**Kick-off: spraying drone for contract growers**

Contract sprayers working small, wet or steep fields lose days waiting for tractors. They want an electric multirotor spraying drone that one crew carries in a pickup. We are a components maker with our own lines and tool room, so parts that repeat across the machine suit us. Plan for 40,000 a year.

Targets:

- Payload: 40 litres (40 kg) of liquid. Ready to fly with battery and empty tank: 52 kg.
- Hover with a full tank for 0.12 h on our 52 V charging system, drawing 11.5 kW.
- Flying, seen from above: within 3.5 × 3.2 m. Folded: within 1,250 × 850 × 1,000 mm.
- Spray 14 litres a minute in total. The pilot sets the droplet size and sees the remaining liquid in flight.
- If one rotor fails, it must still come down under control.
- The lifting structure carries twice the full take-off weight. A full tank stays in the frame under a net upward pull of 1.25 times its weight.
- It must not take off with an arm unlocked.
- It detects obstacles ahead and behind, by day and night.
- Battery and tank come off without tools.
- A spare arm and its mounting fit any machine without matching.
- It works up to 40 °C in pesticide and fertiliser mist, and is hosed down daily.
- Factory cost: at most 6,000 US dollars, with one battery.

Cells, motors and sensors may be bought in. Processes and suppliers are open. Please bring a layout with the loads worked through, and say plainly where a target is missed.

---

## What the structure has to lift

The pieces add up to an estimated 58 kg, wiring adds about 3 kg and the liquid 40 kg. I therefore size for 101 kg, although this already breaks the mass target. Each of four corners lifts 101 × 9.81 / 4 = 248 N in a hover, and 496 N at twice the weight.

## Eight rotors on four arms

Power is the ideal hover power, T^1.5 / √(2ρA), at 991 N.

| Layout within 3.2 m | Disc area | Ideal power | Verdict |
|---|---|---|---|
| Four single rotors, 1.6 m | 8.0 m² | 7.1 kW | Losing one rotor loses a corner |
| Eight arms in a ring, 0.93 m rotors | 5.4 m² | 8.7 kW | Four more arms to fold and lock |
| **Four coaxial pairs, 1.372 m** | 5.9 m² | 8.3 kW before wake losses | Each corner keeps a rotor |

The lower rotors work in the upper ones' wake, which costs more power than the ideal figure shows. I accept that for four arms instead of eight, so the coaxial pairs win. Their axes stand 2,200 mm apart on the diagonal.

Folding the arms downward fails: a rotor axis lies 740 mm from its hinge face, and the front hinges stand only 515 mm above ground. The arms swing 120° along the body instead, on axes skewed 11°, so front arms drop and rear arms rise past each other.

## An arm that locks, and says so

The arm is a 50 × 46 mm carbon tube. Where it leaves its root it carries 496 N × 645 mm = 320 N m; on 3,480 mm³ that is 92 MPa.

A 12 mm pin carries the hinge. If it took the whole 367 N m alone, it would see about 460 MPa in bending, so it is hardened steel.

Opposite the pin, a cam lever pulls the faces shut through two sprung seats: 2 × 950 N = 1.9 kN. At 88 mm from the pin that gives 167 N m, or 226 N sideways at the rotor axis before the faces part. The cam rests 0.8 mm past centre, and a catch holds the lever's tip.

The lock sensor reads a seat pressed in by the shut cam. An arm that is merely swung out still reads as open.

Each hinge base sits on two dowels, one in a hole and one in a 6.05 × 7 mm slot, so a spare tolerates small differences in pitch.

## Rotors, discs and pumps: needed against given

- **Rotors.** Hover takes about 31 A × 52 V × 0.9 = 1.45 kW at each shaft. At an estimated 1,700 rpm that is 8 N m, against 12 N m rated and 19 N m peak. Direct drive needs no reducer. Two 6805 bearings run on a fixed 25 mm spindle, hollow so that hose and lead reach the atomizer below.
- **Blades.** A blade pulls an estimated 4.6 kN at 2,500 rpm. Its eye has 160 mm², so 29 MPa on average. Whether damp PA6-GF30 bears that at 40 °C, with the notch at the bush and a load cycle at every start, has to be worked out and spin-tested before release. A clamp ties the two 10 mm blade bolts together at the top, putting each in double shear.
- **Discs.** Nozzles tie droplet size to pressure; a spinning disc sets it by speed. Seven litres a minute at 12,000 rpm need 0.117 kg/s × 1,257 rad/s × (0.042 m)² = 0.26 N m, against 0.3 N m rated.
- **Pumps.** The 46 mm impeller at 9,000 rpm gives about ½ρu² = 235 kPa. Seven litres a minute then carry 27 W, against 94 W at the shaft. The drive is magnetic, through a closed can, so the pumps need no shaft seal.

## A tank that is weighed but cannot leave

Bolting the tank down would spoil the weighing. It rests on four load cells, and a flat latch on each rail reaches into a groove in its side, about 1 mm clear at the nearest point.

At 1.25 times 45 kg each latch takes 276 N, 27 mm from its screws: 7.5 N m on 105 mm³ is 71 MPa, against 205 MPa for 304 steel.

## Materials and processes at 40,000 a year

The cost aim rules out laid-up carbon blades: 640,000 a year are moulded. It also favours repeated castings. One end member serves front and rear, turned over, and one mount half serves all eight motors.

| Pieces | Material | Process and what it asks |
|---|---|---|
| End members, motor mounts, bases, bells | A380 | Die casting; draft, seats machined |
| Side rails, hinge bases | 6061-T6 | Extrusion; constant section, then machining |
| Arm roots, latch levers | 6061-T6 | Forging; draft, bores and faces cut |
| Hinge pins, cam seats | 420 stainless | Cold heading, hardening |
| Blades | PA6-GF30 | Moulding; fluted neck, gate at the root |
| Tank | HDPE | Blow moulding; grooves widen from the parting |
| Tank latches | 304 | Stamping; flat |
| Pump cans, impellers | PPS-GF40 | Moulding; thin, even walls |
| Atomizer discs | Acetal | Moulding |
| Landing hoops | 6061-T6 | Bent tube |
| Battery case; covers | PC-ABS V0; ASA | Moulding; draft, rounded corners |

Bought: motor sets, bearings, carbon tubes, cells, battery plug and socket, pump and disc motors, load cells, valves, flow meter, radars and cameras.

## Current and liquid through the hinges

Fourteen 30 Ah cells give 52 V. Two copper posts take the current to a power board in the tail. An AWG 2 pair under one rail carries 4 × 31 = 124 A to the nose; the signal trunk runs under the other rail.

Each arm's loom, and the 10 mm spray hose at the rear, passes through a 42 mm way beside the hinge pin and then inside the tube. Controllers sit beside the tube's outer end, which keeps the phase leads near 90 mm.

## Building and servicing it

1. Bolt rails and end members in a jig, ream and dowel them. Add landing gear, hinges and arms.
2. Build each motor on its mount half, clamp the halves round the tube, add controllers and blades.
3. Fit rail fittings, boards, looms and the nose covers.
4. Lower in the tank with its pumps, close the tail covers, then lower in the battery.

The battery lifts out after two quarter-turn latches. The tank follows once its latches are drawn back and two push-in hoses and one plug are parted.

## Check against the brief

| Target | Verdict |
|---|---|
| 40 litres | Met by estimate, 41.6 litres inside |
| 52 kg empty | **Missed**: about 61 kg. Nine kilograms must come off. The castings repeated eightfold weigh only about 8 kg together by estimate, so frame, hinges, covers and bought parts must give most of it; strength must then be worked again |
| 11.5 kW hover | **Missed**: 8 × 31 A × 52 V = 12.9 kW by estimate; the wake losses are still to be tested. At 92 kg it would be 12.9 × (92 / 101)^1.5 = 11.2 kW |
| 0.12 h | **Missed in use**: 30 Ah / 248 A = 0.12 h empties the pack, with no landing reserve. The flight controller therefore has it on the ground with 4 Ah left, after 26 Ah / 248 A = 0.105 h; at 11.2 kW, 0.12 h would take 26 Ah and leave the same 4 Ah |
| Flying size | Met: about 3.1 × 2.8 m, against 3.5 × 3.2 m |
| Folded size | **Missed** in width: the folded front motors alone span about 875 mm, and the rear spray discs 2 × (399 + 42) = 882 mm, with their axes 399 mm from the middle; length and height are to be tested. Each front motor must fold at least 13 mm further in and each disc 17 mm; room beside the landing hoop, and for the blades, has to be worked out |
| 14 litres a minute | To be tested; disc torque suffices |
| Droplet size, remaining liquid | To be tested; disc speed and load cells provide them |
| One rotor lost | To be tested. With a full tank its partner would need about 2,400 rpm to hold the corner alone, against 2,500 rpm unloaded at 52 V. The flight controller therefore also stops a rotor in the opposite corner, the one that turns the partner's way, so that lift and twist stay balanced. The six left carry 991 / 6 = 165 N each, a third more than in a hover: about 1,960 rpm, 10.7 N m against 12 N m rated, and 31 A × 1.33^1.5 = 48 A. A low pack at 46 V gives only 2,200 rpm unloaded, so the test must include one; for the blades' sake the speed stays limited to 2,500 rpm |
| Twice the weight | To be tested; tube and pin worked above |
| Tank held | To be tested; latch stress met, tank wall unproven |
| Arm lock | **Missed** if a sensor lead breaks: all four latches are sensed, but the switches conduct only while a latch is open, and two share a wire, so a broken lead reads as locked. Before release each needs a switch that conducts when shut, on an input of its own |
| Obstacles | To be tested; radars front and rear, cameras in the nose only |
| No tools | Met for battery and tank |
| Spare arm fits | To be tested; slotted hinge base. Rails and end members are reamed together and remain matched |
| Mist, hosing, 40 °C | To be tested |
| 6,000 dollars | Not costed; moulded blades and shared castings serve it |

Two more trade-offs remain. The impeller is a wearing part, with an estimated 300 to 450 hours of pumping. Eight motors at 77 A would draw 616 A through a 500 A plug, so the flight controller reads the pack's current and holds their sum under 500 A.

The model that follows has neither the nine kilograms off, nor the closer fold, nor the new latch switches yet; release waits until all three are made and proved, and the blades spin-tested.

design.py (build123d, millimetres) builds the pieces and their assembly, and ends with product, the parts list, where each made piece names the folder of its shop programs. Its other words: bodies: what moves as one, the first standing still; joins: how the copies of a body hold; joints: a tree, each at 0 in the pose drawn; stops: copies that meet at the end of a range; order: each copy with the way it comes from, and how far; show: about six seconds of the product at work; limbs: a latch, tab or flap that bends as part of its piece; carries: the load of its use; yearly: how many are made in a year; spec: the ratings, loads, sizes and flows of such a product; drives: what moves each axis; tools: tool points with their payload; balances: it walks, flies, swims or balances; harnesses: wires and cables with their ends, holds and runs, cut to length; tolerances: datums, sizes and fits that matter, by piece. Part 1 of 5:

FILE: design.py
"""Coaxial eight-rotor spraying drone with a 40 litre tank. Millimetres and degrees; the nose points to -y."""

import math
from collections import defaultdict
from functools import cache

from build123d import *


# Centre frame: two end members, the rear one upside down, joined by sloping rails
FRONT_Z, REAR_Z, HALF_BAY = 515, 615, 291
SLOPE = math.degrees(math.atan2(REAR_Z - FRONT_Z, 2 * HALF_BAY))
FACE_X, ARM_ANGLE = 182, 33  # middle of a hinge pad; the arm's angle to the cross axis
MEMBER_H, MEMBER_Y, MEMBER_BACK, MEMBER_WALL, MEMBER_FLANGE, MEMBER_DRAFT = 52, 44, 14, 2.2, 4, 0.52
PAD_WALL, PAD_CHEEK, PAD_BOSS, POST_DEPTH = 4, 6, 8, 5.8  # behind the hinges and round the threads
COVER_POSTS = [(x * s, y) for x, y in ((85, -39), (60, 9)) for s in (1, -1)]
BRACKET_POSTS = [(35, -39), (-35, -39)]
BRACKET_FEET = [(x, z) for x in (38, -38) for z in (38, -38)]  # screws through the web
LEG_POST_X, LEG_POST_Y = 143, 39.4
LOOM_X, LOOM_D, LOOM_DEPTH = 116, 42, 50  # cable ways through the end member
TONGUE_T, TONGUE_END, TONGUE_BEVEL = 4.2, 107, 1.2  # the bevel is cast, and leads the tongues in between the rails
EDGE_BREAK = 0.4  # on the end member's milled edges
RAIL_X, RAIL_W, RAIL_H, RAIL_BAR, RAIL_WALL = 160, 20, 64, 10, 1.6
RAIL_HALF = (HALF_BAY - MEMBER_Y - 2) / math.cos(math.radians(SLOPE))
CLAMP_YS, TRUNK_D, CLAMP_RISE = (180, 60, -60, -180), {"Small": 8.5, "Medium": 9.1, "Large": 20.5}, 5  # trunk cables
RAIL_BOLTS = [(y, z) for y in (202, 232) for z in (27, -27)]
DOWEL_D, DOWEL_L, RAIL_DOWELS = 6, 12, [(217, 27), (217, -27)]  # they take the arms' moment across the lap

# Arm hinge: x along the arm, y toward the pin, z along the pin
SKEW, FOLD = 11, 120
BASE_T, BASE_H, BASE_PLATE, EAR_GAP = 50, 42, 8, 28
PIN_Y, PIN_D, KNUCKLE_R, BUSH_D, BUSH_L = 44, 12, 12, 14, 15  # bushes to ISO 3547
HINGE_BOLTS = [(y, z) for y in (24, -13) for z in (31, -31)]
HINGE_DOWELS = [(5.5, 31), (5.5, -31)]
DOWEL_SLOT = (7, 6.05)  # the lower dowel stands in a slot toward the upper, so that any hinge base fits any frame
ROOT_T, ROOT_H, ROOT_L, ROOT_D, ROOT_SCREW_X = 13, 35, 95, 57, 55
LATCH_X, LATCH_Y, BARREL_D, BARREL_L, ROD_AF = -14, -44, 12, 30, 8
CAM_R, CAM_THROW, CAM_PAST, LEVER_L, LEVER_BACK, LEVER_REST, LATCH_SLOT = 10, 4, 0.8, 100, 3, 45, 12
SEAT_Z, SEAT_D, SEAT_T, SEAT_STEM, SEAT_L, SEAT_WELL = 14, 16, 2.5, 8, 14, 3.9  # sprung seats under the cam
STACK_H = 4  # four disc springs a seat, 5 high when free: the shut latch pulls with 1.9 kN
SEAT_X = ROOT_T + STACK_H
CAM_X = SEAT_X + SEAT_T + CAM_R + CAM_THROW
CAM_SET, ROD_PITCH = 0.02, {-1: 1, 1: 0.75}  # the cam's bedding on its seats; the rod's threads at the base and at the cam
ROD_SWING, LEVER_SWING, LEVER_LOOSE = 30, 90, 55
SLOT_END, SLOT_START = LATCH_Y - 14.5, -26
SENSOR_W, SENSOR_T, SENSOR_ZS, SENSOR_SCREW, SENSOR_LEAD = 8, 4, (10, 33), 22, 29.5  # flat switch in the stop face
CATCH_X, CATCH_L, CATCH_D, CATCH_T, CATCH_BARB, CATCH_BEND, CATCH_SCREW = CAM_X + LEVER_L + 3, 34, 56, 2.4, 2.1, 7, 32.5  # the lever's safety catch
CATCH_NECK, CATCH_TONGUE, CATCH_HALF, CATCH_SCREW_Z = 18, 21.5, 15.3, 25  # the collar stands back from its hook, clear of the arm clip

# Clips on the rails for the folded front arms: x outward, z along the folded tube
CLIP_Y, CLIP_TILT, CLIP_BOLT, CLIP_FOOT, CLIP_HALF = -160, 19.3, 28.5, 7, 20
JAW_T, JAW_THROAT, STALK_HALF = 8, 62, 15

# Arms and motor pods: x along the arm, z along the rotors' axis
FRONT_ARM, REAR_ARM, TWIST = 790, 768, 11  # hinge pad to rotor axis; roll of the pods
TUBE_D, TUBE_BORE, TUBE_START, TUBE_END = 50, 46, 14, -70
MOUNT_R, MOUNT_H, MOUNT_WALL, MOUNT_GAP, SLEEVE_END, MOUNT_DRAFT = 69, 48, 2.2, 0.5, -184, 3
CLAMP_XS, CLAMP_Y, CLAMP_H, CLAMP_LUG, CLAMP_FLANGE, PEG_X, PEG_Z = (-102, -174), 32, 16, 5.5, 4.5, -130, 32.5
WEB_Y, WEB_T, GUSSET_T, GUSSET_TOP, WINDOW_R = 21.8, 3.6, 4.8, 45, 10  # the mount's webs, with room for the stem nut's socket between them
BUNDLE_D, BUNG_T, BUNG_LOOM, BUNG_HOSE = 14.4, 8, -6, 12
LEAD_R, LEAD_D = 39, 19  # way for the phase leads
GUARD_R, GUARD_NECK, GUARD_WAIST, GUARD_H, GUARD_WALL, GUARD_SCREW = 84, 60, 34, 72, 2, (-20, 36)
ESC_Y, ESC_X, ESC_W, ESC_H, ESC_FIN, LENS_END = 39, (-172, -66), 30, 21, 29, -188
ESC_SCREWS = [(x, y) for x in (-88, -158) for y in (22, -22)]
LENS_WALL, LENS_DRAFT = 1.6, 3  # at the lens's foot, and inside it
LIGHT_X, LIGHT_YS = -179, (-7, 0, 7)
ESC_BOARD, ESC_BOARD_Z, FET_XS, GAP_PAD = (-183, -70, 26), 5, (-97, -124), (7, 40, 0.8)

# Motor: z = 0 on the mount
STATOR_D, STATOR_H, STATOR_BORE, STATOR_Z, SLOTS, POLES, AIR_GAP = 100, 33, 64, 17, 36, 42, 0.6
MOTOR_PCD, MOTOR_BASE_D, BOSS_H = 80, 98, 14
MOTOR_BOLT_ANGLES = (60, 120, 240, 300)  # a driver has room beside the mount's webs
SPINDLE_D, SPINDLE_BORE, SPINDLE_L, SPINDLE_HEAD = 25, 20.1, 72, 30
BEARING_D, BEARING_W, BEARING_ZS, BEARING_FIT = 37, 7, (14, 54), 0.028  # 6805; its seats are P7, still tight at 80 C, and its C3 clearance allows for them
ABUTMENT_D = 28  # the base's boss bears on the inner ring alone, clear of the seal
SPINDLE_NUT_Z, SPINDLE_THREAD, SPINDLE_PITCH, RIM_STOCK = 67.5, 60.7, 1, 0.4  # M25 x 1
BELL_D, YOKE_BORE, YOKE_TOP, FLANGE_D, BELL_TOP, PIVOT_Z = 112, 107, 57, 138, 67, 72
PIVOT_R, PIVOT_D, CLAMP_SCREW_R, EYE_R, EYE_H, WASHER_T, CLAMP_T = 35, 10, 26, 14, 14, 1, 4
PIVOT_L, PIVOT_SEAT = 25, 3  # the bolt's shoulder, and how deep it stands in the bell
PIVOT_ZONE = 0.05  # true position of the shoulders' holes in bell and clamp
BLADE_Z = PIVOT_Z + WASHER_T + EYE_H / 2
CLAMP_Z = PIVOT_Z + 2 * WASHER_T + EYE_H

# Blades: from the pivot, leading edge, trailing edge, thickness
ROTOR_D, UPPER_PITCH, LOWER_PITCH, CONING, BLADE_SWING = 1372, 13 * 25.4, 15 * 25.4, 32, 108
BLADE_L = ROTOR_D / 2 - PIVOT_R
BLADE_ROWS = [(0, 13, -13, 12.5), (35, 14, -16, 10), (75, 23, -35, 6), (120, 32, -57, 5), (175, 35, -66, 4.8), (260, 32, -61, 4.6),
              (350, 28, -52, 4.3), (440, 23, -42, 4), (530, 18, -33, 3.2), (600, 13, -27, 2.6), (BLADE_L, 5, -24, 2)]
BLADE_BUSH = 16, PIVOT_D + 0.2, EYE_H
FLUTES, FLUTE_END, BLADE_WEB = [(9, 8, 2.2), (3.5, 11, 1.6), (-2, 11.5, 1), (-7.5, 9.5, 0.3)], 88, 4  # across the neck, start, rise in degrees

# Atomizer, in the lower motor's frame; sections: z, middle, half length, half width
STEM_D, STEM_BORE, STEM_END, STEM_SCREW_Z = 24, 16, 134, 118
DISC_X, FEED_Z, FEED_R, NIPPLE_R, DISC_D, SHELL_WALL = 72, 338, 33, 23.5, 84, 2.2
DISC_MOTOR_D, DISC_MOTOR_L, DISC_MOTOR_SCREW, DISC_WELL = 35, 50, 12.5, 28
STEM_ROWS = [(132, 0, 14.3, 14.3), (150, 1, 21, 19), (176, 9, 27, 22), (262, 50, 31, 25), (288, 67, 40, 34), (312, DISC_X, FEED_R + 2.3, FEED_R + 2.3)]

# Landing gear: corners of a hoop as (y, height), front to rear
LEG_D, LEG_WALL, LEG_BEND, LEG_LEAN, LEG_X, SOCKET_T, SOCKET_L = 28, 1.5, 56, 7, 178, 6, 52
HOOP = [(-HALF_BAY, 450), (-HALF_BAY, 360), (-361, 150), (-335, 17), (-190, 17), (-125, 72), (125, 72), (190, 17), (415, 17), (430, 150), (HALF_BAY, 450), (HALF_BAY, 550)]
BRACE_Z, BRACE_D, BRACE_WALL, BRACE_GAP = {"Front": 272, "Rear": 250}, 22, 1.5, 22
FOOT_YS, FOOT_L, FOOT_D = (-267, 343), 40, 34
LEG_SLEEVE, BRACE_SLEEVE = (8.06, 6.4, LEG_D - 0.8), (8.06, 6.4, BRACE_D)  # the screws clamp through these

# Tank, in the sloping frame of the rails, with y = 0 on its parting; facets: a point and the way out
TANK_Y, TANK_WALL, NECK_X, NECK_Z, NECK_D, NECK_LEAN, SPIGOT_D, SPIGOT_Z = -10, 2.5, 133, 233, 110, 10, 44, -308
SHOULDER_Z, TANK_DRAFT = 56, 0.03
SHOULDER_SIDES = [((219, 0, 0), (1, 0.05, 0)), ((0, 0, 205), (0, 0.05, 1)), ((0, 0, SHOULDER_Z), (0, TANK_DRAFT, -1)), ((219, 0, 176), (1, 0.08, 0.8)), ((219, 0, 82), (1, 0.06, -1))]
SHOULDER_FRONT = [((0, 250, 0), (0, 1, 0.04)), ((70, 246, 0), (0.62, 0.78, 0)), ((0, 70, 202), (0, 0.24, 1)), ((70, 246, 128), (0.36, 0.62, 0.72))]
SHOULDER_REAR = [((0, 90, 0), (0, 1, 0)), ((195, 90, 0), (1, 1, 0)), ((0, 90, 180), (0, 1, 1))]
BELLY_SIDES = [((150, 0, 0), (1, TANK_DRAFT, 0)), ((0, 0, 100), (0, 0.05, 1)), ((150, 0, -235), (0.45, 0.02, -1)), ((0, 0, -286), (0, TANK_DRAFT, -1))]
BELLY_FRONT = [((0, 240, 0), (0, 1, 0)), ((62, 240, 0), (0.62, 0.78, 0)), ((0, 45, -285), (0, 0.27, -1))]
BELLY_REAR = [((0, 82, 20), (0, 1, -0.15))]
VALLEY_Z, VALLEY_W = 188, 30
WEIGH_YS, WEIGH_PITCH, BUTTON_D = (-135, 42), 44, 17  # load cells
KEEL_X, KEEL_Z, KEEL_PLAY = 177, 43, 1.2  # its slanted ends locate the tank between the load cells' buttons
LEDGE_X, LEDGE_Z, LEDGE_DRAFT = 133, 31.5, 0.02  # a groove behind each rail; the tank latches stand over its lower flank
GROOVE_H, GROOVE_LEAN, GROOVE_R = 9, 42, 4
SLIDER_Y, SLIDER_T, SLIDER_REACH, SLIDER_ENDS, SLIDER_R = -64, 3.42, 32, (-41, 32), 7  # a tank latch on each rail, 1 mm clear of the flank so that the tank is weighed freely
SLIDER_TRAVEL, SLIDER_SKEW, SLIDER_SCREW_YS, FINGER_AT, FINGER_D = 18.5, 30, (20, -20), 27, 20  # it is pulled outward and rearward by its finger hole
GUIDE_D, GUIDE_L, GUIDE_THREAD, GUIDE_HEAD, GUIDE_PLAY, SHIM = 8, 5, 9, (13, 3), 0.3, (14, 8.1, 1)  # its shoulder screws, each with a shim and a wave spring
CAP_D, CAP_H, KNOB_D, KNOB_H = 122, 24.2, 60, 18
LUG_R, LUG_Z, LUG_HALF = 57.5, -11, 16  # the cap's quarter-turn lugs

# Pumps: z outward from the middle of the tee
PUMP_Z, TEE_HALF, PORT_D, VOLUTE_Z, CAN_Z, PUMP_END, VOLUTE_R, PUMP_PCD, HOSE_D = -338, 42, 40, 58, 76, 152, 28, 72, 10
LEAD_IN, LEAD_IN_ANGLE, RING_GAP = 2, 20, 1.6  # the volute's mouth, to ISO 3601-2; the 2 mm O-ring is squeezed by a fifth
RING_SHOULDER = CAN_Z - LEAD_IN

# Battery and its bay
BATTERY_Y, BATTERY_W, BATTERY_L, BATTERY_DEPTH, COLLAR_Z, BATTERY_WALL = 160, 136, 72, 250, 670, 2.5
HEAD_W, HEAD_Y, HEAD_SEAM, HEAD_TOP, PLUG_Y, TURN_X = 152, (-76, 114), 12, 34, 94, 173
HEAD_SCREWS = [(x, y) for x in (143, -143) for y in (-60, 98)]
CELLS, CELL_PITCH, CELL, TAB_Y, CELL_PAD = 14, 18.4, (13, 124, 212), 35, (8, 110, 164)
BATTERY_WAIST, SINK_X, SINK_Z, SINK_WINDOW, SINK_RIM, SINK_T, SINK_FIN = (-62, 68.6), 62, -152, (54, 76), 5, 1.5, 5.5  # finned panels in both long sides
WAIST_TAPER = 8  # the long sides draw in over this height
HANDLE_W, HANDLE_H = 136, 40
BMS_BOARD, BMS_SCREWS = (62, 30), [(x, y) for x in (56, -56) for y in (24, -24)]
COLLAR_YS = (110, 180)

# Nose and tail, each about the middle of its end member, with -y outward
COVER_WALL, NOSE_Y, NOSE_FLOOR, NOSE_W, NOSE_DEPTH, NOSE_LEAN = 2.4, -204, -83, 156, 34, 2
NOSE_SEAM, TAIL_SEAM = ((0, NOSE_Y, 30), (0, -0.215, 1)), ((0, -46, 60), (0, -0.12, 1))
HOOD = [((0, 0, -60), (0, 0, -1)), ((0, NOSE_Y, 30), (0, -1, 0.04)), ((0, 6, 70), (0, 1, 0.08)), ((0, NOSE_Y, 47), (0, -0.27, 1)), ((155, NOSE_Y, 30), (1, -0.36, 0.7))]
PEDESTAL = [((0, 0, 0), (0, 0, -1)), ((0, 0, 92), (0, 0, 1)), ((0, -168, 92), (0, -1, 0.2)), ((0, -20, 92), (0, 1, 0.2)), ((72, -168, 92), (1, 0.06, 0.4))]
CHIN = [((0, 0, NOSE_FLOOR), (0, 0, -1)), ((0, 0, 140), (0, 0, 1)), ((0, NOSE_Y, 30), (0, -1, -math.tan(math.radians(NOSE_LEAN)))), ((0, 60, 0), (0, 1, 0)), ((155, 0, 30), (1, 0, -0.035)), ((132, 0, NOSE_FLOOR), (1, 0, -0.6))]
TAIL_TOP = 86
TAIL_HOOD = [((0, 0, -20), (0, 0, -1)), ((0, 0, TAIL_TOP), (0, 0, 1)), ((0, -168, 45), (0, -1, 0.5)), ((0, -10, 60), (0, 1, 0.06)), ((184, 0, 56), (1, 0, 0.3)), ((118, -168, 45), (1, -0.86, 0.4))]
TAIL_PAN = [((0, 0, NOSE_FLOOR), (0, 0, -1)), ((0, 0, 140), (0, 0, 1)), ((0, -168, 45), (0, -1, -0.05)), ((0, 60, 0), (0, 1, 0)), ((155, 0, 45), (1, 0, -0.035)), ((118, -168, 45), (1, -0.86, -0.06)), ((128, 0, NOSE_FLOOR), (1, 0, -0.6)), ((0, -138, NOSE_FLOOR), (0, -1, -0.7))]
RADAR_Y, RADAR_Z, RADAR_D, RADAR_BASE, RADOME_H, RADAR_PCD = -100, 92, 118, 26, 122, 76
RADAR_WAY = 22  # cable way in the radar's base
STEREO_X, STEREO_Z, GNSS_AT = 63, 73, (146, -68)
LAMP_X, LAMP_Z, LAMP_PITCH, LAMP_D, NOSE_BOLT = 110, -8, 30, 20, (139, -50)
NOSE_TABS, SIDE_COVER = ((62, 7, 4), (98, 14, -99)), (23, 23, 42)  # middle, half width and height of the catches and hinges; half sizes and depth
GIMBAL_Y, GIMBAL_DROP, LOWER_STEREO_Y, AERIAL_AT = -130, 46, -180, (110, -120)
BRACKET_T, BRACKET_R, BRACKET_FOOT = 1.9, 2, 5
BRACKET_Y = BRACKET_T - BRACKET_FOOT - MEMBER_Y
BOARD_T, STACK_Z, STACK_PITCH, MAIN_BOARD, STACK_BOARD = 1.6, -5, 12, (62, 54), (56, 41)
STACK_SCREWS = [(x, y) for x in (50, -50) for y in (35, -35)]
POST_X, POST_AF, POST_HOLE, BUS_LEAD_Z = 10, 11, 6.4, 14  # copper posts and signal lead from the battery socket
BUS_POSTS = {"+52V": (POST_X, -STACK_Z), "GND": (-POST_X, -STACK_Z)}
STUDS, BARRIER_Y, BARRIER_L, BARRIER_XS = {"+52V": (12, -24), "GND": (12, -46)}, -35, 44, (24, 38)  # the power trunk's terminals and the wall between them
STUD_H, STUD_PINS, STUD_PIN_HOLE = 13.5, (5, 5, 2.54), 1.475  # press-fit, 10 A a pin
RADIO_MODULE, IMU_MODULE, IMU_AT = (25, 20, 5.1), (12, 12, 9), (30, -14)  # half sizes and heights
SEAL_T, SEAL_SQUEEZE = 8, 1  # foam bulkheads
STANDOFF, TAIL_PILLAR, STACK_LINK = 8, 40, (0, 34)
REAR_RADAR_X, REAR_RADAR_DROP = 82, 76

# Screws: head diameter, head height and key, by thread
PITCH = {3: 0.5, 4: 0.7, 5: 0.8, 6: 1, 8: 1.25}
HEADS = {"ISO4762": {3: (5.5, 3, 2.5), 4: (7, 4, 3), 5: (8.5, 5, 4), 6: (10, 6, 5)},
         "ISO7380": {3: (5.7, 1.65, 2), 4: (7.6, 2.2, 2.5), 5: (9.5, 2.75, 3), 6: (10.5, 3.3, 4)},
         "TAPPING": {2.9: (5.5, 2.4, 2), 3.5: (6.6, 2.9, 2.5)}}

CORNER_R, THIN_CORNER_R, WELL_R = 1.3, 1, 0.4  # inside corners of the mouldings: about half their wall, less round a screw's head

X, Y, Z = Vector(1, 0, 0), Vector(0, 1, 0), Vector(0, 0, 1)
CUT, SIDES = Mode.SUBTRACT, (1, -1)


# ---------------------------------------------------------------- frames

def tan(angle):
    return math.tan(math.radians(angle))


def polar(radius, angle, z=0):
    return Vector(radius * math.cos(math.radians(angle)), radius * math.sin(math.radians(angle)), z)


def point(frame, *at):
    """A point of that frame, in the frame around it."""
    return (frame * Pos(Vector(*at))).position


def way(frame, *along):
    return point(frame, *along) - frame.position


def facing(at, along, x=None):
    return Plane(Vector(at), x_dir=x, z_dir=along).location


FRONT = Pos(0, -HALF_BAY, FRONT_Z)
REAR = Pos(0, HALF_BAY, REAR_Z) * Rot(180, 0, 0)
TAIL = Pos(0, HALF_BAY, REAR_Z) * Rot(0, 0, 180)
DECK = Pos(0, 0, (FRONT_Z + REAR_Z) / 2) * Rot(SLOPE, 0, 0)
TANK = DECK * Pos(0, TANK_Y, 0)
NECK = Pos(NECK_X, 0, NECK_Z) * Rot(0, NECK_LEAN, 0)
BAY = Pos(0, BATTERY_Y, COLLAR_Z)
NOSE_FACE = Pos(0, NOSE_Y, 30) * Rot(90 + NOSE_LEAN, 0, 0)
ESC = Pos(0, ESC_Y, 0) * Rot(-90, 0, 0)
FLIP = Rot(180, 0, 0)


def hinge_frame(side):
    """The middle of the hinge's mating faces, on an end member."""
    along = polar(1, -ARM_ANGLE if side > 0 else 180 + ARM_ANGLE)
    return facing(Vector(side * FACE_X, 0, 0) + along * BASE_T, Z * side, along) * Rot(-side * SKEW, 0, 0)


def clip_frame(side):
    """The foot of an arm clip, on the rail's outer face."""
    return DECK * Pos(side * (RAIL_X + RAIL_W), CLIP_Y, 0) * Rot(-CLIP_TILT, 0, 0) * facing((0, 0, 0), Y * -side, X * side)


def leg_point(side, y, z):
    """A point in the leaning plane of a landing hoop."""
    return Vector(side * (LEG_X + (FRONT_Z - MEMBER_H - z) * tan(LEG_LEAN)), y, z)


def brace_station(end):
    """Where a cross brace meets the hoop, and the two corners of that leg."""
    upper, lower = (HOOP[1], HOOP[2]) if end == "Front" else (HOOP[-2], HOOP[-3])
    return upper[0] + (lower[0] - upper[0]) * (upper[1] - BRACE_Z[end]) / (upper[1] - lower[1]), upper, lower


BRACE_HALF = {end: round(leg_point(1, 0, z).X - BRACE_GAP) for end, z in BRACE_Z.items()}


# ---------------------------------------------------------------- features

def peg(at, along, d, length, draft=0, mode=Mode.ADD):
    """A round boss or pocket (or a list of them), d across where it starts, narrowing by its draft."""
    foot = (Align.CENTER, Align.CENTER, Align.MIN)
    with Locations(*(facing(p, along) for p in (at if isinstance(at, list) else [at]))):
        if draft:
            Cone(d / 2, d / 2 - length * tan(draft), length, align=foot, mode=mode)
        else:
            Cylinder(d / 2, length, align=foot, mode=mode)


def inset(corners, by):
    """The counter-clockwise outline with every side moved inward."""
    corners, out = [Vector(*c) for c in corners], []
    for a, b, c in zip(corners[-1:] + corners, corners, corners[1:] + corners[:1]):
        m, n = Z.cross(b - a).normalized(), Z.cross(c - b).normalized()
        out.append(tuple(b + (m + n) * (by / (1 + m.dot(n))))[:2])
    return out


def outline(corners, z=0, radius=0, plane=Plane.XY):
    with BuildSketch(plane.offset(z)) as sketch:
        Polygon(*corners, align=None)
        if radius:
            fillet(sketch.vertices(), radius)
    return sketch.sketch


def prism(corners, z0, z1, radius=0, draft=0, mode=Mode.ADD, plane=Plane.XY):
    """An outline at z0, carried to z1 and narrowing by its draft."""
    start, shrink = outline(corners, z0, radius, plane), abs(z1 - z0) * tan(draft)
    if draft:
        loft([start, outline(inset(corners, shrink), z1, radius and max(radius - shrink, 0.3), plane)], ruled=True, mode=mode)
    else:
        extrude(start, z1 - z0, dir=plane.z_dir, mode=mode)


def block(x0, x1, y0, y1, z0, z1, radius=0, draft=0, mode=Mode.ADD, plane=Plane.XY):
    (x0, x1), (y0, y1) = sorted((x0, x1)), sorted((y0, y1))
    prism([(x0, y0), (x1, y0), (x1, y1), (x0, y1)], z0, z1, radius, draft, mode, plane)


def rib(*sizes, **more):
    """A block on its own, for a pattern."""
    with BuildPart(mode=Mode.PRIVATE) as one:
        block(*sizes, **more)
    return one.part


def turned(profile, mode=Mode.ADD):
    """A profile of (radius, z), revolved about z."""
    revolve(outline(profile, plane=Plane.XZ), Axis.Z, mode=mode)


def blended(profile, mode=Mode.ADD):
    """Likewise, with the corners that have a third number rounded to it."""
    with BuildSketch(Plane.XZ) as section:
        Polygon(*(corner[:2] for corner in profile), align=None)
        for r, z, radius in (corner for corner in profile if len(corner) > 2):
            fillet(section.vertices().sort_by_distance((r, z, 0))[0], radius)
    revolve(section.sketch, Axis.Z, mode=mode)


def pocket(*sizes, corner, **more):
    """Cuts a block whose upper edges are rounded."""
    with BuildPart(mode=Mode.PRIVATE) as room:
        block(*sizes, **more)
        fillet(room.edges().group_by(Axis.Z)[-1], corner)
    add(room.part, mode=CUT)


def screw_well(at, along, d, depth, draft):
    """Cuts a well that widens from its floor, which is rounded as far as the screw's head leaves room."""
    with BuildPart(mode=Mode.PRIVATE) as room:
        peg(at, along, d, depth, -draft)
        fillet(edges_at(room, at[2]), WELL_R)
    add(room.part, mode=CUT)


def edges_at(part, z):
    return part.edges().filter_by(lambda e: all(abs((e @ t).Z - z) < 1e-4 for t in (0, 0.5, 1)))


def annulus(outside, bore, z0, z1, mode=Mode.ADD):
    turned([(bore / 2, z0), (outside / 2, z0), (outside / 2, z1), (bore / 2, z1)], mode)


def hexagon(flats, z0, z1, mode=Mode.ADD):
    prism([tuple(polar(flats / math.sqrt(3), 60 * k))[:2] for k in range(6)], z0, z1, mode=mode)


def both_sides(half):
    return half + [(-x, y) for x, y in reversed(half)]


def hole(at, along, d, depth, **more):
    return {"at": list(Vector(at)), "along": list(Vector(along)), "d": d, "depth": depth, **more}


def tapped(at, along, size, depth):
    return hole(at, along, round(size - PITCH[size] + 0.01, 1), depth + 3 * PITCH[size], tap=size, tap_depth=depth)


def dowelled(at, along, depth):
    return hole(at, along, DOWEL_D - 0.2, depth, ream=DOWEL_D)


def drill(holes):
    """Drilled holes with their 118 degree points; threads at the major diameter."""
    bits = []
    for h in holes:
        r, depth = h.get("ream", h["d"]) / 2, h["depth"]
        mouth = [(h["tap"] / 2, h["tap_depth"]), (h["tap"] / 2, 0)] if "tap" in h else [(r, 0)]
        with BuildPart(mode=Mode.PRIVATE) as bit:
            turned([(0, 0), (0, depth + r / tan(59)), (r, depth), *([(r, h["tap_depth"])] if "tap" in h else []), *mouth])
        bits.append(facing(h["at"], h["along"]) * bit.part)
    if bits:
        add(bits, mode=CUT)


def faceted(facets, radius, wall=0):
    """A convex body with rounded edges, symmetric in x; with a wall, the room inside it."""
    with BuildPart() as body:
        Box(1400, 1400, 1400)
        for (x, y, z), (i, j, k) in facets:
            for side in SIDES if i else (1,):
                out = Vector(side * i, j, k).normalized()
                split(bisect_by=Plane(Vector(side * x, y, z) - out * wall, z_dir=out), keep=Keep.BOTTOM)
        fillet(body.edges(), radius - wall)
    return body.part


# ---------------------------------------------------------------- centre frame

def member_plan(stock):
    reach = MEMBER_Y * tan(ARM_ANGLE)
    return both_sides([(FACE_X - reach + stock, -MEMBER_Y), (FACE_X + reach + stock, MEMBER_Y), (144, MEMBER_Y), (100, MEMBER_BACK)])


def member_room(pad, web, flange):
    """The inside of the channel, behind walls that thick."""
    corners = [(FACE_X + y * tan(ARM_ANGLE) - pad / math.cos(math.radians(ARM_ANGLE)), y) for y in (web - MEMBER_Y, MEMBER_Y + 1)]
    with BuildPart(mode=Mode.PRIVATE) as room:
        prism(both_sides(corners), -60, 60)
        block(-230, 230, flange - MEMBER_H, MEMBER_H - flange, MEMBER_Y, -50, draft=-MEMBER_DRAFT, mode=Mode.INTERSECT, plane=Plane.XZ)
    return room.part


@cache
def member_casting():
    """A channel, open to the bay: its flanges take the arms' bending across the frame and into the rails' tongues."""
    root, spread = MEMBER_Y - 1, 0.1 + (TONGUE_END + MEMBER_Y) * tan(MEMBER_DRAFT)
    with BuildPart() as bosses:  # they carry the hinge bolts' threads
        for x, _, z in (point(hinge_frame(1), -BASE_T, *at) for at in HINGE_BOLTS):
            block(max(x - 12, RAIL_X + 4), x + 4, z - 6, z + 6, root, -40, draft=MEMBER_DRAFT, plane=Plane.XZ)
        add(member_room(PAD_BOSS, 0, 0), mode=CUT)
    with BuildPart() as cheek:  # the pad is thicker under the hinge pin
        block(RAIL_X + 12, 230, 2 - MEMBER_H, MEMBER_H - 2, root, -MEMBER_Y, draft=MEMBER_DRAFT, plane=Plane.XZ)
        add(member_room(PAD_CHEEK, 0, 0), mode=CUT)
    with BuildPart() as tongue:
        block(RAIL_X - TONGUE_T - spread, RAIL_X + spread, -60, 60, root, -TONGUE_END, draft=MEMBER_DRAFT, plane=Plane.XZ)
        edge = MEMBER_H - 1
        prism([(-root, -edge), (MEMBER_Y, -edge), (MEMBER_Y, -34), (TONGUE_END, -19), (TONGUE_END, edge - 0.8), (MEMBER_Y, edge), (-root, edge)], 0, 200, mode=Mode.INTERSECT, plane=Plane.YZ)
        chamfer(tongue.edges().filter_by(Axis.X, reverse=True).filter_by(lambda e: e.center().Y > MEMBER_Y + 1 or e.center().Z > edge - 1), TONGUE_BEVEL)
    with BuildPart() as ribs:
        add([bosses.part, cheek.part, tongue.part])
        for up in SIDES:
            for x, y, d in [(*at, 4) for at in COVER_POSTS[::2] + BRACKET_POSTS[:1]] + [(LEG_POST_X, LEG_POST_Y, 5)]:
                shrink = (y + d + root) * tan(MEMBER_DRAFT)
                block(x - d - shrink, x + d + shrink, up * (MEMBER_H - POST_DEPTH - shrink), up * (MEMBER_H - 0.5), root, -min(y + d, MEMBER_Y), draft=MEMBER_DRAFT, plane=Plane.XZ)
        split(bisect_by=Plane(hinge_frame(1) * facing(X * -(BASE_T + 1), X)), keep=Keep.BOTTOM)
    with BuildPart() as member:
        prism(member_plan(0.8), -60, 60)
        block(-230, 230, -MEMBER_H - 0.3, MEMBER_H + 0.3, MEMBER_Y, -50, draft=-MEMBER_DRAFT, mode=Mode.INTERSECT, plane=Plane.XZ)
        add(member_room(PAD_WALL, MEMBER_WALL, MEMBER_FLANGE), mode=CUT)
        add([ribs.part, ribs.part.mirror(Plane.YZ)])
    return member.part


def member_holes():
    to_deck, holes = FRONT.inverse() * DECK, []
    for side in SIDES:
        pad = hinge_frame(side)
        holes += [tapped(point(pad, -BASE_T, y, z), way(pad, -X), 6, PAD_BOSS + 2) for y, z in HINGE_BOLTS]
        holes += [hole(point(to_deck, side * RAIL_X, -y, z), X * -side, 6.6, TONGUE_T + 1) for y, z in RAIL_BOLTS]
        holes += [dowelled(point(pad, -BASE_T, y, z), way(pad, -X), PAD_BOSS + 2) for y, z in HINGE_DOWELS]
        holes += [dowelled(point(to_deck, side * RAIL_X, -y, z), X * -side, TONGUE_T + 2) for y, z in RAIL_DOWELS]
        holes += [tapped((x, y, side * MEMBER_H), Z * -side, 4, 10) for x, y in COVER_POSTS + BRACKET_POSTS]
        holes += [tapped((s * LEG_POST_X, t * LEG_POST_Y, side * MEMBER_H), Z * -side, 5, 13) for s in SIDES for t in SIDES]
    return holes + [hole((x, -MEMBER_Y, z), Y, 4.5, MEMBER_WALL + 1) for x, z in BRACKET_FEET]


def make_end_member():
    with BuildPart() as member:
        add(member_casting())
        for side in SIDES:
            pad = hinge_frame(side)
            split(bisect_by=Plane(pad * facing(X * -BASE_T, X)), keep=Keep.BOTTOM)
            split(bisect_by=Plane(Z * side * MEMBER_H, z_dir=Z * side), keep=Keep.BOTTOM)
            peg(point(pad, -BASE_T, 0, 0), way(pad, -X), LOOM_D, LOOM_DEPTH, mode=CUT)
            for x in (RAIL_X, RAIL_X - TONGUE_T - 3):
                block(side * x, side * (x + 3), MEMBER_Y + 1, TONGUE_END + 1, -70, 70, mode=CUT)
        flanges, upright = member.faces().sort_by(Axis.Z), member.edges().filter_by(Axis.Z).sort_by(Axis.X)
        chamfer([*flanges[0].edges(), *flanges[-1].edges(), upright[0], upright[-1]], EDGE_BREAK)
        peg([(x, -MEMBER_Y - 1, 0) for x in (-LOOM_X, 0, LOOM_X)], Y, LOOM_D, 5, mode=CUT)
        drill(member_holes())
    return member.part


RAIL_VOID = (RAIL_W / 2 - RAIL_WALL, RAIL_H / 2 - RAIL_BAR)
RAIL_MID = RAIL_X + RAIL_W / 2
RAIL_HOLES = ([tapped((-RAIL_W / 2, end * y, z), X, 6, RAIL_W + 2) for end in SIDES for y, z in RAIL_BOLTS]
              + [dowelled((-RAIL_W / 2, end * y, z), X, RAIL_W + 2) for end in SIDES for y, z in RAIL_DOWELS]
              + [hole(point(Pos(-RAIL_W / 2, CLIP_Y, 0) * Rot(-CLIP_TILT, 0, 0), Z * s * CLIP_BOLT), X, 5.3, RAIL_W + 1) for s in SIDES]
              + [tapped((0, y + s * WEIGH_PITCH / 2, RAIL_H / 2), -Z, 4, RAIL_BAR + 2) for y in WEIGH_YS for s in SIDES]
              + [tapped((0, SLIDER_Y + y, RAIL_H / 2), -Z, 6, RAIL_BAR + 2) for y in SLIDER_SCREW_YS]
              + [tapped((0, y, RAIL_H / 2), -Z, 5, RAIL_BAR + 2) for y in COLLAR_YS] + [tapped((0, y - 10, -RAIL_H / 2), Z, 4, RAIL_BAR + 2) for y in CLAMP_YS])


def make_side_rail():
    with BuildPart() as rail:
        with BuildSketch(Plane.XZ):
            RectangleRounded(RAIL_W, RAIL_H, 1.5)
            RectangleRounded(2 * RAIL_VOID[0], 2 * RAIL_VOID[1], 3, mode=CUT)
        extrude(amount=RAIL_HALF + 20, both=True)
        for end in SIDES:
            split(bisect_by=Plane((0, end * RAIL_HALF, 0), z_dir=(0, end, -end * tan(SLOPE))), keep=Keep.BOTTOM)
        drill(RAIL_HOLES)
    return rail.part


# ---------------------------------------------------------------- arm hinge and latch

STOP_X = -KNUCKLE_R - 0.5  # floor between the ears, where the root's heel lands when folded
BASE_HOLES = ([hole((-BASE_T, y, z), X, 6.6, BASE_PLATE + 1) for y, z in HINGE_BOLTS] + [dowelled((-BASE_T, *HINGE_DOWELS[0]), X, BASE_PLATE + 2)]
              + [hole((x, y, BASE_H), -Z, d - 0.3, 2 * BASE_H + 2, ream=d) for x, y, d in ((0, PIN_Y, PIN_D), (LATCH_X, LATCH_Y, BARREL_D))]
              + [tapped((-SENSOR_T, LATCH_Y, SENSOR_SCREW), -X, 3, 6), hole((-SENSOR_T, LATCH_Y, SENSOR_LEAD), -X, 5, 33)])
SENSOR_POCKET = (LATCH_Y - SENSOR_W / 2 - 0.5, LATCH_Y + SENSOR_W / 2 + 0.5, SENSOR_ZS[0] - 0.5, SENSOR_ZS[1] + 0.5)


def base_profile():
    back = BASE_PLATE - BASE_T
    with BuildSketch() as profile:
        Polygon((-BASE_T, -40), (-36, -40), (-22, LATCH_Y - 18), (0, LATCH_Y - 18), (0, -32), (back, -32), (back, PIN_Y - KNUCKLE_R), (0, PIN_Y - KNUCKLE_R),
                (0, PIN_Y + KNUCKLE_R), (-20, PIN_Y + KNUCKLE_R), (-36, 42), (-BASE_T, 42), align=None)
        fillet(profile.vertices().filter_by(lambda v: v.X < -1 or v.Y < 0), 2)
        with Locations((0, PIN_Y)):
            Circle(KNUCKLE_R)
        with Locations((-24, 41.5)):
            Circle(6.5, mode=CUT)
    return profile.sketch


def make_hinge_base():
    with BuildPart() as base:
        extrude(base_profile(), BASE_H, both=True)
        block(STOP_X, 20, PIN_Y - 14, PIN_Y + 14, -EAR_GAP, EAR_GAP, mode=CUT)
        block(SLOT_END, SLOT_START + 6, -LATCH_SLOT / 2, LATCH_SLOT / 2, 1, LATCH_X, radius=3.5, mode=CUT, plane=Plane.YZ)
        block(*SENSOR_POCKET, 1, -SENSOR_T, radius=3.5, mode=CUT, plane=Plane.YZ)
        peg((-BASE_T, 0, 0), X, LOOM_D, BASE_PLATE + 1, mode=CUT)
        with BuildSketch(Plane.YZ.offset(-BASE_T)), Locations(HINGE_DOWELS[1]):
            SlotOverall(*DOWEL_SLOT, rotation=90)
        extrude(amount=BASE_PLATE, mode=CUT)
        drill(BASE_HOLES)
    return base.part


def make_arm_sensor():
    """Sees the screw head behind a cam seat at 0.5, when the shut cam presses that seat in, and no longer at 1.4."""
    with BuildPart() as sensor:
        block(LATCH_Y - SENSOR_W / 2, LATCH_Y + SENSOR_W / 2, *SENSOR_ZS, -SENSOR_T, -0.25, radius=3, plane=Plane.YZ)
        peg((0, LATCH_Y, SENSOR_SCREW), -X, 6, SENSOR_T / 2, mode=CUT)
        peg((0, LATCH_Y, SENSOR_SCREW), -X, 3.2, SENSOR_T, mode=CUT)
    return sensor.part


# The arm root lies along z, with its pin along x
ROOT = Rot(0, 90, 0)
HEEL = Vector(STOP_X, KNUCKLE_R - 1.5).rotate(Axis.Z, -FOLD) + Y * PIN_Y
KNUCKLE_H, LUG_END = EAR_GAP - 1.1, LATCH_Y - 9

ROOT_HOLES = ([hole((KNUCKLE_H, PIN_Y, 0), -X, BUSH_D - 0.5, 2 * KNUCKLE_H + 2, ream=BUSH_D)]
              + [tapped((s * 33, 0, ROOT_SCREW_X), X * -s, 5, 10) for s in SIDES]
              + [hole((s * SEAT_Z, LATCH_Y, SEAT_WELL), Z, SEAT_STEM - 0.2, ROOT_T, ream=SEAT_STEM + 0.1) for s in SIDES])


@cache
def root_forging():
    with BuildPart() as knuckle:
        prism([(24, 0), (PIN_Y + KNUCKLE_R, 0), (HEEL.Y, HEEL.X), (25.5, HEEL.X + 4)], -31, 31, plane=Plane.YZ)
        peg((-31, PIN_Y, 0), X, 2 * KNUCKLE_R, 62)
        prism([(29.5, 0), (28, 24), (-28, 24), (-29.5, 0), (-28, -24), (28, -24)], 0, -70, plane=Plane.XZ, mode=Mode.INTERSECT)
    flange = both_sides([(22, LUG_END - 1), (ROOT_H, -38), (ROOT_H, PIN_Y - KNUCKLE_R - 0.6)])
    with BuildPart() as root:
        prism(flange, 0, ROOT_T, radius=4, draft=3)
        prism(flange, 0, -1, radius=4, draft=3)
        peg((0, 0, ROOT_T - 1), Z, ROOT_D + 4, ROOT_L - ROOT_T + 2, 1.5)
        add(knuckle.part)
        peg((0, 0, ROOT_L + 1), -Z, TUBE_BORE, 44, 5, CUT)
        peg((0, 0, -1), Z, LOOM_D - 2, 38, 5, CUT)
    return root.part


def make_arm_root():
    with BuildPart() as root:
        add(root_forging())
        block(-50, 50, -50, 50, ROOT_L, ROOT_L + 2, mode=CUT)
        block(-50, 50, -60, PIN_Y - KNUCKLE_R - 0.2, 0, -2, mode=CUT)
        seat = TUBE_D / 2 + 0.05
        turned([(0, -1), (LOOM_D / 2 + 1, -1), (LOOM_D / 2 + 1, TUBE_START), (seat, TUBE_START), (seat, ROOT_L - 0.8), (seat + 0.8, ROOT_L), (0, ROOT_L)], CUT)
        for side in SIDES:
            block(side * KNUCKLE_H, side * 45, PIN_Y - KNUCKLE_R - 0.6, 70, -20, 30, mode=CUT)
        block(-LATCH_SLOT / 2, LATCH_SLOT / 2, -70, LATCH_Y + ROD_AF / 2, -1, ROOT_T + 1, radius=3.5, mode=CUT)
        peg([(s * SEAT_Z, LATCH_Y, 0) for s in SIDES], Z, SEAT_STEM + 3, SEAT_WELL, mode=CUT)
        drill(ROOT_HOLES)
    return root.part


SEAT_PROFILE = [(SEAT_STEM / 2, -SEAT_L), (SEAT_STEM / 2, 0), (SEAT_D / 2, 0), (SEAT_D / 2, SEAT_T)]
SEAT_HOLE = tapped((0, 0, -SEAT_L), Z, 5, 8)


def make_cam_seat():
    """A hardened button on disc springs: 0.1 of wear costs a tenth of the latch's pull."""
    with BuildPart() as seat:
        turned([(0, -SEAT_L), *SEAT_PROFILE, (0, SEAT_T)])
        drill([SEAT_HOLE])
    return seat.part


PIN_PROFILE = [(PIN_D / 2 - 0.8, 0), (PIN_D / 2 - 0.02, 0.8), (PIN_D / 2 - 0.02, 2 * BASE_H - 0.2), (9, 2 * BASE_H - 0.2), (9, 2 * BASE_H + 2.8)]
PIN_HOLE = tapped((0, 0, 0), Z, 6, 13)


def make_hinge_pin():
    with BuildPart() as pin:
        turned([(0, 0), *PIN_PROFILE, (0, PIN_PROFILE[-1][1])])
        drill([PIN_HOLE])
    return pin.part


ROD_HALF, ROD_HEX = (CAM_X - LATCH_X) / 2 + 3, (CAM_X - LATCH_X) / 2 - 9


def make_latch_rod():
    """M6 x 1 in the base and M6 x 0.75 in the cam: a turn of the hexagon sets the latch's reach by 0.25."""
    with BuildPart() as rod:
        hexagon(ROD_AF, -ROD_HEX, ROD_HEX)
        turned([(0, -ROD_HALF), (2.3, -ROD_HALF), (3, 0.7 - ROD_HALF), (3, ROD_HALF - 0.7), (2.3, ROD_HALF), (0, ROD_HALF)])
    return rod.part


def barrel_hole(pitch):
    return hole((BARREL_D / 2, 0, 0), -X, round(6 - pitch, 1), BARREL_D + 5, tap=6, pitch=pitch, tap_depth=BARREL_D + 2)


def make_latch_barrel(pitch):
    with BuildPart() as barrel:
        Cylinder(BARREL_D / 2 - 0.03, BARREL_L)
        chamfer(barrel.edges().sort_by(Axis.Z)[-1], 0.6)
        drill([barrel_hole(pitch)])
    return barrel.part


LEVER_HOLE = hole((0, 0, 22), -Z, BARREL_D - 0.3, 44, ream=BARREL_D)


@cache
def lever_forging():
    """The cam's crown stands a little past the rod's line, so the load holds the lever shut."""
    rest = -LATCH_Y - (ROOT_D / 2 + 2 - (CAM_X + LEVER_REST + 0.9 - ROOT_T + 1) * tan(1.5))
    side = [(-20, -20), (18, -20), (42, -12), (LEVER_L, -9), (LEVER_L, 9), (42, 12), (18, 20), (-20, 20)]
    with BuildPart() as taper:
        for y in (-20, 20):
            prism(side, CAM_PAST, y, radius=3, draft=3, plane=Plane.XZ)
    with BuildPart() as lever:
        with BuildSketch():
            with Locations((-CAM_THROW, -CAM_PAST)):
                Circle(CAM_R)
            Polygon((-3, -10.6), (3, -10.2), (36, -3.5), (LEVER_L + 2, -LEVER_BACK), (LEVER_L + 2, 2), (36, 2.5), (3, 9), (-3, 9), align=None)
        extrude(amount=25, both=True)
        add(taper.part, mode=Mode.INTERSECT)
        block(LEVER_REST, LEVER_REST + 8.5, -7, 7, CAM_PAST, -rest, radius=2, draft=4, plane=Plane.XZ)
    return lever.part


def make_latch_lever():
    with BuildPart() as lever:
        add(lever_forging())
        block(-20, ROD_AF / 2, -20, 20, -LATCH_SLOT / 2, LATCH_SLOT / 2, mode=CUT)
        drill([LEVER_HOLE])
    return lever.part


CATCH_LIP = LEVER_BACK - LATCH_Y + 0.4
CATCH_EARS = (-3.5, 6)


def catch_relief():
    with BuildPart(mode=Mode.PRIVATE) as relief:
        half = [(-90, -45), (40, -45), (40, -CATCH_HALF), (CATCH_TONGUE, -CATCH_HALF)]
        prism(half + [(x, -y) for x, y in reversed(half)], CATCH_NECK, -2 * CATCH_T, draft=-3)
    return relief.part


@cache
def make_lever_catch(side):
    """A slit collar along z on the tube, its screw underneath; the hook toward x snaps over the shut lever and is pressed aside by a thumb."""
    hook = [(TUBE_D / 2 + 1.5, 0), (TUBE_D / 2 + 1.5, -CATCH_T), (CATCH_LIP, -CATCH_T), (CATCH_LIP + 0.1, -CATCH_T - CATCH_BARB), (CATCH_LIP + 0.8, -CATCH_T - CATCH_BARB),
            (CATCH_LIP + 4.8, -CATCH_T), (CATCH_LIP + 10, -CATCH_T), (CATCH_LIP + 10, 0)]
    with BuildPart() as catch:
        with BuildPart():
            prism(hook, -7, 7, plane=Plane.XZ)
            block(20, 70, -6, 6, 0, -6, draft=1, mode=Mode.INTERSECT)
        turned([(0, -CATCH_T), (CATCH_D / 2 - 0.1, -CATCH_T), (CATCH_D / 2, 0), (CATCH_D / 2 - 0.5, CATCH_L), (0, CATCH_L)])
        block(*CATCH_EARS, side * (TUBE_D / 2 + 1), side * (CATCH_SCREW + 4), CATCH_NECK, CATCH_NECK + 14, radius=1, draft=1)
        add(catch_relief(), mode=CUT)
        turned([(0, -CATCH_T), (TUBE_D / 2 + 0.4, -CATCH_T), (TUBE_D / 2, CATCH_SCREW_Z), (TUBE_D / 2 + 0.13, CATCH_L), (0, CATCH_L)], CUT)
        block(-1, 1, side * 20, side * 40, CATCH_NECK, CATCH_L, draft=-1, mode=CUT)
        peg((0, side * CATCH_SCREW, CATCH_SCREW_Z), -X, 3.2, 8, mode=CUT)
        peg((0, side * CATCH_SCREW, CATCH_SCREW_Z), X, 2.3, 8, mode=CUT)
    return catch.part


FOLDED = clip_frame(1).inverse() * FRONT * hinge_frame(1) * Pos(0, PIN_Y, 0) * Rot(0, 0, FOLD) * Pos(0, -PIN_Y, 0)
JAWS = facing(point(FOLDED, X * (-FOLDED.position.Z / way(FOLDED, X).Z)), Z, Z.cross(Z.cross(way(FOLDED, Y))))  # on the folded tube, x toward the mouth


@cache
def make_arm_clip():
    """Hard TPU. The tube spreads each jaw by 3.7; 10 N m at the hinge draw it out, three times what the arm's weight gives."""
    r = TUBE_D / 2 + 0.1
    section = outline([(r, 0), (r + 1, -CLIP_HALF), (r + JAW_T - 0.3, -CLIP_HALF), (r + JAW_T, 0), (r + JAW_T - 0.3, CLIP_HALF), (r + 1, CLIP_HALF)], plane=Plane.XZ)
    stalk = [(1, 24), (1, -12), *(tuple(point(JAWS, 2 - r, y))[:2] for y in (-15, 14))]
    with BuildPart() as jaws:
        revolve(Rot(0, 0, JAW_THROAT) * section, Axis.Z, 360 - 2 * JAW_THROAT)
        for up in SIDES:
            peg([polar(r + JAW_T / 2 + 0.7, side * JAW_THROAT) for side in SIDES], Z * up, JAW_T + 2, CLIP_HALF, 1)
    with BuildPart() as clip:
        for up in SIDES:
            prism(stalk, 0, up * STALK_HALF, draft=1)
            prism(inset(stalk, 5.5), up * STALK_HALF, up * 2, draft=1, mode=CUT)
            block(-2, CLIP_FOOT, -CLIP_BOLT - 8, CLIP_BOLT + 8, 0, up * CLIP_HALF, draft=0.6)
        split(bisect_by=Plane.YZ)
        peg(JAWS.position - Z * CLIP_HALF, Z, TUBE_D + JAW_T, 2 * CLIP_HALF, mode=CUT)
        add(JAWS * jaws.part)
        peg([(0, s * CLIP_BOLT, 0) for s in SIDES], X, 5.4, CLIP_FOOT, mode=CUT)
    return clip.part


def make_arm_tube(length, clocking):
    """Carbon tube from the motor mount's drum inward; the screws that enter its holes set the pod's roll."""
    with BuildPart() as tube:
        with BuildSketch(Plane.YZ.offset(TUBE_END)):
            Circle(TUBE_D / 2)
            Circle(TUBE_BORE / 2, mode=CUT)
        extrude(amount=BASE_T + TUBE_START - length - TUBE_END)
        for x, angle in ((PEG_X, 0), (BASE_T + ROOT_SCREW_X - length, clocking)):
            with Locations((x, 0, 0)):
                Cylinder(2.6, TUBE_D + 2, rotation=(angle, 0, 0), mode=CUT)
    return tube.part


@cache
def make_tube_bung():
    """Shuts the tube against spray and grips the loom and the hose."""
    with BuildPart() as bung:
        turned([(0, -BUNG_T), (TUBE_BORE / 2 - 0.6, -BUNG_T), (TUBE_BORE / 2 + 0.35, 2 - BUNG_T), (TUBE_BORE / 2 + 0.5, 0), (TUBE_D / 2 - 0.6, 0), (TUBE_D / 2 - 0.7, 2), (0, 2)])
        for y, d in ((BUNG_LOOM, BUNDLE_D), (BUNG_HOSE, HOSE_D)):
            peg((0, y, -BUNG_T), Z, d, BUNG_T + 2, -1, CUT)
    return bung.part


GROMMET_WAYS = {"Loom": [(0, 0, BUNDLE_D)], "Blind": [], "Post": [(POST_X, 0, POST_AF), (-POST_X, 0, POST_AF), (0, BUS_LEAD_Z, 3.2)]}


@cache
def make_grommet(kind):
    with BuildPart() as grommet:
        turned([(0, -6), (LOOM_D / 2 - 0.6, -6), (LOOM_D / 2 + 0.6, -4), (LOOM_D / 2 + 0.7, 0), (LOOM_D / 2 + 2.5, 0), (LOOM_D / 2 + 2.4, 2), (0, 2)])
        for x, y, d in GROMMET_WAYS[kind]:
            peg((x, y, -6), Z, d, 8, -1, CUT)
    return grommet.part


# ---------------------------------------------------------------- motor pod

MOTOR_BOLTS = [polar(MOTOR_PCD / 2, angle) for angle in MOTOR_BOLT_ANGLES]
GUARD_PAD = 66.5
MOUNT_HOLES = ([hole((x, CLAMP_Y, CLAMP_H), -Z, 5.5, CLAMP_H) for x in CLAMP_XS] + [tapped((x, -CLAMP_Y, CLAMP_H), -Z, 5, CLAMP_H + 1) for x in CLAMP_XS]
               + [tapped((x, s * ESC_Y, z), Y * -s, 3, 10) for x, z in ESC_SCREWS if z > 0 for s in SIDES]
               + [tapped((GUARD_SCREW[0], s * (GUARD_PAD + 1), GUARD_SCREW[1]), Y * -s, 4, 13) for s in SIDES]
               + [tapped((PEG_X, 0, PEG_Z), -Z, 5, 10)])


@cache
def mount_casting():
    """One of two like halves that clamp the tube; each carries a motor."""
    sleeve, top = TUBE_D + 6, MOUNT_H + 0.5
    with BuildPart() as web:  # under the motor plate, from wall to wall
        block(-MOUNT_R, MOUNT_R, WEB_Y - WEB_T / 2, WEB_Y + WEB_T / 2, MOUNT_H - 3, 8, draft=1.8)
        prism([(-120, -80), (120, -80), (120, 40), (-40, 25), (-120, -20)], -30, 30, radius=20, mode=CUT, plane=Plane.XZ)
        peg((0, 0, 0), Z, 2 * MOUNT_R - MOUNT_WALL, MOUNT_H, MOUNT_DRAFT, Mode.INTERSECT)
    with BuildPart() as gusset:  # carries the web on along the sleeve to the first clamp
        block(CLAMP_XS[0], -55, WEB_Y - GUSSET_T / 2, WEB_Y + GUSSET_T / 2, 10, GUSSET_TOP, draft=1.5)
        prism([(-130, 29.5), (-76, 29.5), (-52, 70), (-130, 70)], -30, 30, radius=15, mode=CUT, plane=Plane.XZ)
    with BuildPart() as window:  # for a controller's leads
        prism([(-68, 36), (-50, 28), (-30, 48), (-41, 66)], 0, 25, draft=3)
        fillet(edges_at(window, 25).sort_by(Axis.Y)[0], WINDOW_R)
    with BuildPart() as mount:
        peg((0, 0, 0), Z, 2 * MOUNT_R, top, MOUNT_DRAFT)
        fillet(mount.edges().sort_by(Axis.Z)[-1], 5)
        peg((SLEEVE_END, 0, 0), X, sleeve, -SLEEVE_END - 50)
        for x in {x for x, _ in ESC_SCREWS}:
            block(x - 3.6, x + 3.6, -ESC_Y - 1, ESC_Y + 1, 0, 27, draft=1.2)
        reach = CLAMP_Y + CLAMP_LUG
        block(SLEEVE_END + 1, -72, -reach, reach, 0, CLAMP_FLANGE, radius=4, draft=2)
        for x in CLAMP_XS:  # each pair of lugs runs into the sleeve at full height, under a rib that takes the screws' pull round it
            block(x - CLAMP_LUG, x + CLAMP_LUG, -reach - 0.3, reach + 0.3, 0, CLAMP_H, radius=5, draft=1.2)
            block(x - 3.2, x + 3.2, 4.6 - CLAMP_Y, CLAMP_Y - 4.6, 0, 30.5, draft=1.2)
        for side in SIDES:
            block(GUARD_SCREW[0] - 5, GUARD_SCREW[0] + 5, side * 56, side * (GUARD_PAD + 0.5), 0, MOUNT_H - 2, draft=1)
        peg((PEG_X, 0, 20), Z, 12, PEG_Z - 20, 3)
        add([gusset.part, gusset.part.mirror(Plane.XZ)])
        peg((0, 0, 0), Z, 2 * (MOUNT_R - MOUNT_WALL), MOUNT_H - 3.2, MOUNT_DRAFT, CUT)
        add([web.part, web.part.mirror(Plane.XZ)])
        for side in SIDES:
            block(GUARD_SCREW[0] - 4, GUARD_SCREW[0] + 4, side * 58, side * 65.5, MOUNT_H - 3, 30, draft=1.5)
        peg((SLEEVE_END, 0, 0), X, TUBE_D, -SLEEVE_END - 50, mode=CUT)
        peg([(x, side * CLAMP_Y, CLAMP_H) for x in CLAMP_XS for side in SIDES], -Z, 4, CLAMP_H, 1.1, CUT)
        add([window.part, window.part.mirror(Plane.XZ)], mode=CUT)
        for at, d in [((0, 0), SPINDLE_HEAD + 0.2), ((0, LEAD_R), LEAD_D + 6), ((0, -LEAD_R - 3), 30), ((42, 0), 30), ((-42, 0), 24), *(((p.X, p.Y), 5.6) for p in MOTOR_BOLTS)]:
            peg((*at, MOUNT_H - 3.3), Z, d, 4, -3, CUT)
        split(bisect_by=Plane.XY.offset(MOUNT_GAP))
    return mount.part


def make_motor_mount():
    with BuildPart() as mount:
        add(mount_casting())
        split(bisect_by=Plane.XY.offset(MOUNT_H), keep=Keep.BOTTOM)
        for side in SIDES:
            block(-170, -80, side * ESC_Y, side * (ESC_Y + 3), 0, 30, mode=CUT)
        drill(MOUNT_HOLES)
    return mount.part


def guard_barrel(wall):
    r, neck = GUARD_R - wall, GUARD_NECK - wall * 1.15
    with BuildPart(mode=Mode.PRIVATE) as barrel:
        with BuildSketch() as profile:
            Polygon((0, -GUARD_H - 1), (neck, -GUARD_H - 1), (r, -GUARD_WAIST + wall * 0.3), (r, GUARD_WAIST - wall * 0.3), (neck, GUARD_H + 1), (0, GUARD_H + 1), align=None)
            fillet(profile.vertices().group_by(Axis.X)[-1], 16 - wall)
        revolve(axis=Axis.Y)
    return barrel.part


def guard_body(wall):
    """The guard's barrel with the hood over the controllers' leads; z is sideways, y along the rotors' axis."""
    with BuildPart() as band:  # a flat-faced band runs on from the controller round the waist
        prism(inset([(-62, 20), (56, 20), (56, 60), (22, GUARD_R + 1.5), (-30, GUARD_R + 1.5), (-62, 62)], wall), -30, 30, plane=Plane.XZ)
        block(-90, 90, wall - 27, 27 - wall, 24, 90, draft=1.5, mode=Mode.INTERSECT)
    with BuildPart() as body:
        add(guard_barrel(wall))
        block(-100, -32 - wall, -ESC_W - 4 + wall, ESC_W + 4 - wall, -1, ESC_Y + ESC_H + 5 - wall, radius=6 - wall, draft=1.5)
        add(band.part)
    return body.part


GUARD_WELLS = [(GUARD_SCREW[0], s * GUARD_SCREW[1]) for s in SIDES]


@cache
def make_motor_guard():
    with BuildPart() as room:
        add(guard_body(GUARD_WALL))
        for at in GUARD_WELLS:
            peg((*at, GUARD_PAD), Z, 12, 20, -2, CUT)
    with BuildPart() as guard:
        add(guard_body(0))
        add(room.part, mode=CUT)
        block(-90, 90, -GUARD_H, GUARD_H, 0, 90, draft=1, mode=Mode.INTERSECT)
        block(-110, ESC_X[1] + 2, -ESC_W - 4.5, ESC_W + 4.5, -1, 80, draft=-1, mode=CUT)
        for at in GUARD_WELLS:
            peg((*at, GUARD_PAD + GUARD_WALL), Z, 8.6, 20, -2, CUT)
            peg((*at, GUARD_PAD), Z, 4.5, GUARD_WALL, mode=CUT)
    return guard.part


FIN_XS = [ESC_X[0] + 6 + 5.5 * k for k in range(17)]
LEAD_WINDOW, LENS_WINDOW = both_sides([(24, 1), (23, 17)]), both_sides([(26.8, 1), (26.2, 11)])  # in the case's ends


@cache
def make_controller_case():
    x0, x1 = ESC_X
    board_top = ESC_BOARD_Z + BOARD_T
    with BuildPart() as case:
        block(x0, x1, -ESC_W, ESC_W, 2, ESC_H, radius=3, draft=1.5)
        block(x0 + 2, x1 - 2, -ESC_W + 2, ESC_W - 2, 2, ESC_H - 2, radius=1.5, draft=2.5, mode=CUT)
        halves = [16 if any(abs(x - at[0]) < 5 for at in ESC_SCREWS) else ESC_W - 2 for x in FIN_XS]
        add([rib(x - 1.1, x + 1.1, -half, half, ESC_H, ESC_FIN, draft=3) for x, half in zip(FIN_XS, halves)])
        for x in FET_XS:  # these carry the transistors' heat to the fins
            block(x - 4, x + 4, -21, 21, ESC_H - 2, board_top + GAP_PAD[2], radius=1, draft=3)
        peg([(*at, ESC_H - 1) for at in ESC_SCREWS], -Z, 8, ESC_H - 1 - board_top, 3)
        peg([(*at, board_top) for at in ESC_SCREWS], Z, 3.3, ESC_H, -1.2, CUT)
        prism(LEAD_WINDOW, x1 + 1, x1 - 4, mode=CUT, plane=Plane.YZ)
        prism(LENS_WINDOW, x0 - 1, x0 + 3, mode=CUT, plane=Plane.YZ)
    return case.part


@cache
def make_controller_lid():
    with BuildPart() as lid:
        block(LENS_END, ESC_X[1], -ESC_W, ESC_W, 0, 2, radius=3, draft=2)
        for at in ESC_SCREWS:
            peg((*at, 2), Z, 7, ESC_BOARD_Z - 2, 2)
            peg((*at, 0), Z, 3.3, ESC_BOARD_Z, -1, CUT)
    return lid.part
